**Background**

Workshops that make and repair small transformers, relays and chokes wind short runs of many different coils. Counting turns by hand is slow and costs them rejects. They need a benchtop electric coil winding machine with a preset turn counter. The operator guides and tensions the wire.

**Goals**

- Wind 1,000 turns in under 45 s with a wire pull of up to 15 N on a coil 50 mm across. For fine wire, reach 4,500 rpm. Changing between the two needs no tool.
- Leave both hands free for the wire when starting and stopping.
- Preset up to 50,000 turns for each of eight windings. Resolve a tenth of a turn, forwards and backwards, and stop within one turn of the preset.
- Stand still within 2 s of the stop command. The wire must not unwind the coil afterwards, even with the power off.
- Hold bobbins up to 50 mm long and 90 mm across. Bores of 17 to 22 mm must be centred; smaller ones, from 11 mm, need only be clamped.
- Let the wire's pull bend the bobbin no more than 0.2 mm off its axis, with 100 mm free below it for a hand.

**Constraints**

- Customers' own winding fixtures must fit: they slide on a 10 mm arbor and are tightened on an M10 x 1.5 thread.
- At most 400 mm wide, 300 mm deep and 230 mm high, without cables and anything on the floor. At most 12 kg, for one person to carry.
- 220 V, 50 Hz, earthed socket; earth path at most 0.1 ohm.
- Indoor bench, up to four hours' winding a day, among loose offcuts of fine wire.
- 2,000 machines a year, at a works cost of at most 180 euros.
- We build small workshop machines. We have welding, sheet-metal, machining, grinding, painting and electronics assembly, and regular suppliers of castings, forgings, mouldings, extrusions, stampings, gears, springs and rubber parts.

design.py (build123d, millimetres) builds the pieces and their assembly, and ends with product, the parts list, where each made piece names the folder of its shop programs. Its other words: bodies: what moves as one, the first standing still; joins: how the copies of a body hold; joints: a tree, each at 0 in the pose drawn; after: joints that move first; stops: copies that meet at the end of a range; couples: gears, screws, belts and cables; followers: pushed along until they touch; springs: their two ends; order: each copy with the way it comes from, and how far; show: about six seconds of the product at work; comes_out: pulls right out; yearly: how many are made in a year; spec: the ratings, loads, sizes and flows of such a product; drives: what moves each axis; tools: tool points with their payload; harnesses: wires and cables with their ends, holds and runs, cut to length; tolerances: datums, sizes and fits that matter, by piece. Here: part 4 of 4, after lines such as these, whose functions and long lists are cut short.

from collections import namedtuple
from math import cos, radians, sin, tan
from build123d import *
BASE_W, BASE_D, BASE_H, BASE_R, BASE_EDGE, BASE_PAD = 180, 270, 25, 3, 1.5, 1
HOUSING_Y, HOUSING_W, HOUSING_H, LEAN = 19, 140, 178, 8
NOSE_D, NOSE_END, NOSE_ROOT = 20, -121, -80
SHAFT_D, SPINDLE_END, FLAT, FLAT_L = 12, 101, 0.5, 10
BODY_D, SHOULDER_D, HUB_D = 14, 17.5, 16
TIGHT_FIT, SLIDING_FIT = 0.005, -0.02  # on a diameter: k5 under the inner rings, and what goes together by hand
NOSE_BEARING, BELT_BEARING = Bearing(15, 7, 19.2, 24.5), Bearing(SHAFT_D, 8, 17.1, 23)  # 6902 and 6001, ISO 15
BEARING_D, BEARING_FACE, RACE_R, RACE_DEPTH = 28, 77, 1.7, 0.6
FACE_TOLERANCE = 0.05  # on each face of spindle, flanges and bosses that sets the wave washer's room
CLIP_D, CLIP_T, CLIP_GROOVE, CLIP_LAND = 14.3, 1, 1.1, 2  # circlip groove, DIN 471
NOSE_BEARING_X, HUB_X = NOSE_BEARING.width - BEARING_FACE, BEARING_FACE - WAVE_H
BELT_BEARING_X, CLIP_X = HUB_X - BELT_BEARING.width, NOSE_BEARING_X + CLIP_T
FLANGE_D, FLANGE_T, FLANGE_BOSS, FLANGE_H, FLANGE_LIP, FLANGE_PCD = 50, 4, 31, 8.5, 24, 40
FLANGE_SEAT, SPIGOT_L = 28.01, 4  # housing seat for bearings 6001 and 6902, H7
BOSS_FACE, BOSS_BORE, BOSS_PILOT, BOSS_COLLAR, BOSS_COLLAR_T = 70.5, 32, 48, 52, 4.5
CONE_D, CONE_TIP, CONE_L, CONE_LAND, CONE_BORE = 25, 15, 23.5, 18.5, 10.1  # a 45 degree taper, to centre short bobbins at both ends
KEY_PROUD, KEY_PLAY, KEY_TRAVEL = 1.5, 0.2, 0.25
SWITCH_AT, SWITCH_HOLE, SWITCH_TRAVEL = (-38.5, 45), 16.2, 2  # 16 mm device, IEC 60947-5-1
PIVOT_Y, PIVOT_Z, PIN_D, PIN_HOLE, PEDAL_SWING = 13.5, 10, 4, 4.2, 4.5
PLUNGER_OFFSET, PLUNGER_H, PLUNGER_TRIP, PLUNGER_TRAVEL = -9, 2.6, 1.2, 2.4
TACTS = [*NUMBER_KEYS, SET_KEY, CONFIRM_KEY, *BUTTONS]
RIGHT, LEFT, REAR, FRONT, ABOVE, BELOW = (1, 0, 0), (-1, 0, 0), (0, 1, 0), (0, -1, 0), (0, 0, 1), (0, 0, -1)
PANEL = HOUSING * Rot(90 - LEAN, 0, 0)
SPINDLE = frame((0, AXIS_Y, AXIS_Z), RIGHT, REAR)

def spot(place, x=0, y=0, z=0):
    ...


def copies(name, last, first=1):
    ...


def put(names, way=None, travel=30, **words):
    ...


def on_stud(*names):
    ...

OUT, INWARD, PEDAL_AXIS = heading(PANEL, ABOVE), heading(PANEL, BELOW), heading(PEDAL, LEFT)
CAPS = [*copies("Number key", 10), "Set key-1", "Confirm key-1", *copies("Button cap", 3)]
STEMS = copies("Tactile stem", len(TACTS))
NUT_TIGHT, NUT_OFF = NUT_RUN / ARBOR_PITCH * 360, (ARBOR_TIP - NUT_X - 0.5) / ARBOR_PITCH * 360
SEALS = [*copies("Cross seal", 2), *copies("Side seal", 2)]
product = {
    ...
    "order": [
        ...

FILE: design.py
        put("Tie mount-2", path=[[-3, 0, 0], [0, -30, 0], [-20, 0, 0], [0, -80, 0]]), put("Tie mount-1", path=[[-20, 0, 0], [0, -80, 0]]),
        put("Spindle pulley-1", RIGHT), put("Pulley set screw-1", REAR),
        {"group": "motor", "steps": [  # the shields' nuts and washers come fitted to the motor
            put(["Motor case-1", "Motor shaft-1"]), put(copies("Shield washer", 3), RIGHT), put(copies("Shield nut", 3), RIGHT),
            put(copies("Shield washer", 6, 4), LEFT), put(copies("Shield nut", 6, 4), LEFT),
            put(["Motor brake-1", "Brake disc-1"], LEFT), put(copies("Brake screw", 3), LEFT, 40),
            put("Motor bracket-1", BELOW), put(copies("Pad washer", 4), BELOW), put(copies("Motor screw", 4), BELOW),
            put("Motor pulley-1", RIGHT), put("Pulley set screw-2", REAR)]},
        put("@motor", ABOVE, 120), put(copies("Motor washer", 4)[::2], LEFT, 60), put(copies("Motor washer", 4)[1::2], RIGHT, 60),
        *[put(f"Motor bolt-{k}", path=[[0, 0, 12.5], [0, -10, 0], [out, 0, 0]]) for k, out in ((1, -40), (2, 40))],
        put(copies("Motor bolt", 4, 3), path=[[0, 0, 12.5], [0, 30, 0]]),
        put("Round belt-1", in_place="wound"), put("Vee belt-1", in_place="wound"),  # endless, and rolled on over the motor pulley's rims
        put("Mains plug-1", ABOVE),  # it comes moulded on the cord, whose free end is led in through the gland
        *on_stud("Earth terminal-1", "Earth washer-2", "Earth nut-2", *copies("Earth terminal", 3, 2), "Earth washer-3", "Earth nut-3"),
        put("Large P-clip-1", path=[[10, 0, 15], [0, -60, 0]]), put("Large P-clip-2", ABOVE),
        *[put(f"{name}-{k}", ABOVE) for k in (1, 2) for name in ("Clip washer", "Clip screw")],
        put("Transformer-1", path=[[0, 0, 12], [0, -70, 0]]), put(copies("Transformer screw", 2), ABOVE),
        put("Small P-clip-1", path=[[0, 0, 15], [0, -60, 0]]), put("Clip washer-4", ABOVE), put("Clip screw-4", ABOVE),
        put("Pedal socket-1", RIGHT), put(copies("Socket screw", 2), RIGHT),
        {"group": "panel", "steps": [
            put("Front panel-1"), put("Display filter-1", OUT), put("Overlay-1", OUT),
            put(["Mains switch-1", "Mains button-1"], OUT, 40), put("Switch nut-1", INWARD, 40), put(CAPS, INWARD),
            {"group": "logic board", "steps": [
                put("Logic board-1"), put(copies("LED digit", 6), OUT), put([*copies("Tactile switch", len(TACTS)), *STEMS], OUT)]},
            put("@logic board", INWARD), put(copies("Logic screw", 6), INWARD),
            *[put(name, INWARD) for name in ("Earth terminal-4", "Earth washer-4", "Panel earth screw-1", "Large P-clip-3", "Clip washer-3", "Clip screw-3")]]},
        put(SEALS, OUT), put("@panel", OUT, 50), put(copies("Panel screw", 4), OUT),
        put("Rear cover-1", REAR), put(copies("Cover washer", 4), REAR), put(copies("Cover screw", 4), REAR),
        put("Clamp cone-1", LEFT, 125), put("Clamp cone-2", LEFT, 100), put("Clamp nut-1", LEFT, 35),
        {"group": "pedal", "steps": [
            put(["Pedal base-1", "Pedal tread-1", "Pedal pin-1", "E-clip-1", "Pedal spring-1", "Microswitch-1", "Microswitch plunger-1"]),
            put(copies("Rubber foot", 4), BELOW)]},
        put("@pedal", ABOVE), put(["Pedal plug-1", "Plug sleeve-1"], RIGHT), put("Twist tie-1", in_place="wound"),
    ],
    "show": [
        {"move": {"outer cone": 35}, "seconds": 0.4},
        {"move": {"outer cone": 0}, "seconds": 0.3},
        {"move": {"nut": NUT_TIGHT}, "seconds": 0.8},
        {"move": {"mains button": SWITCH_TRAVEL}, "seconds": 0.2},
        {"light": True, "seconds": 0.1},
        {"move": {"set key": KEY_TRAVEL}, "seconds": 0.1},
        {"move": {"set key": 0, "key 8": KEY_TRAVEL}, "seconds": 0.1},
        {"move": {"key 8": 0, "confirm key": KEY_TRAVEL}, "seconds": 0.1},
        {"move": {"confirm key": 0}, "seconds": 0.1},
        {"move": {"confirm key": KEY_TRAVEL}, "seconds": 0.1},
        {"move": {"confirm key": 0, "pedal": PEDAL_SWING}, "seconds": 0.4},
        {"move": {"spindle": 7 * 360}, "seconds": 2.4, "steady": True},
        {"move": {"spindle": 8 * 360}, "seconds": 0.9},
        {"move": {"pedal": 0, "nut": 0}, "seconds": 0.8},
    ],
    "tolerances": {
        "Spindle": {"datums": [[0, (NOSE_BEARING.bore + SHOULDER_D) / 4, -BEARING_FACE], [0, NOSE_BEARING.bore / 2, (NOSE_BEARING_X - BEARING_FACE) / 2]],
                    "features": [{"at": [0, (CLIP_D + NOSE_BEARING.bore) / 4, CLIP_X], "place": FACE_TOLERANCE},
                                 {"at": [0, (SHAFT_D + BODY_D) / 4, BELT_BEARING_X], "place": FACE_TOLERANCE}]},
        "Bearing flange": {"datums": [[FLANGE_PCD / 2, 0, 0], [(BOSS_BORE + SLIDING_FIT) / 2, 0, -SPIGOT_L / 2]],
                           "features": [{"at": [(FLANGE_LIP + BEARING_D) / 4, 0, BEARING_FACE - BOSS_FACE], "place": FACE_TOLERANCE}]},
        "Bearing boss": {"features": [{"at": [FLANGE_PCD / 2, 0, 0], "place": FACE_TOLERANCE}]},
    },
    "spec": {
        "grams": 9000,
        "volts": 220,
        "watts": 200,
        "size": [None, None, BASE_H + HOUSING_H + 1],
        "mates": [["Spindle-1", "M10"], ["Front panel-1", "16 hole", spot(PANEL, *SWITCH_AT), OUT],
                  ["Bearing flange-1", "housing seat 6902"], ["Bearing flange-2", "housing seat 6001"]],
        "work": [{"drive": "pedal", "by": "foot", "out": "pedal switch", "travel": PLUNGER_TRIP + 0.5, "newtons": 3}],  # half a millimetre past tripping
        "loads": [{"on": "Spindle-1", "newtons": 20, "way": FRONT, "at": spot(SPINDLE, z=NOSE_END - 2 * CONE_L)}, {"joint": "spindle", "newton_metres": 1}],
    },
}
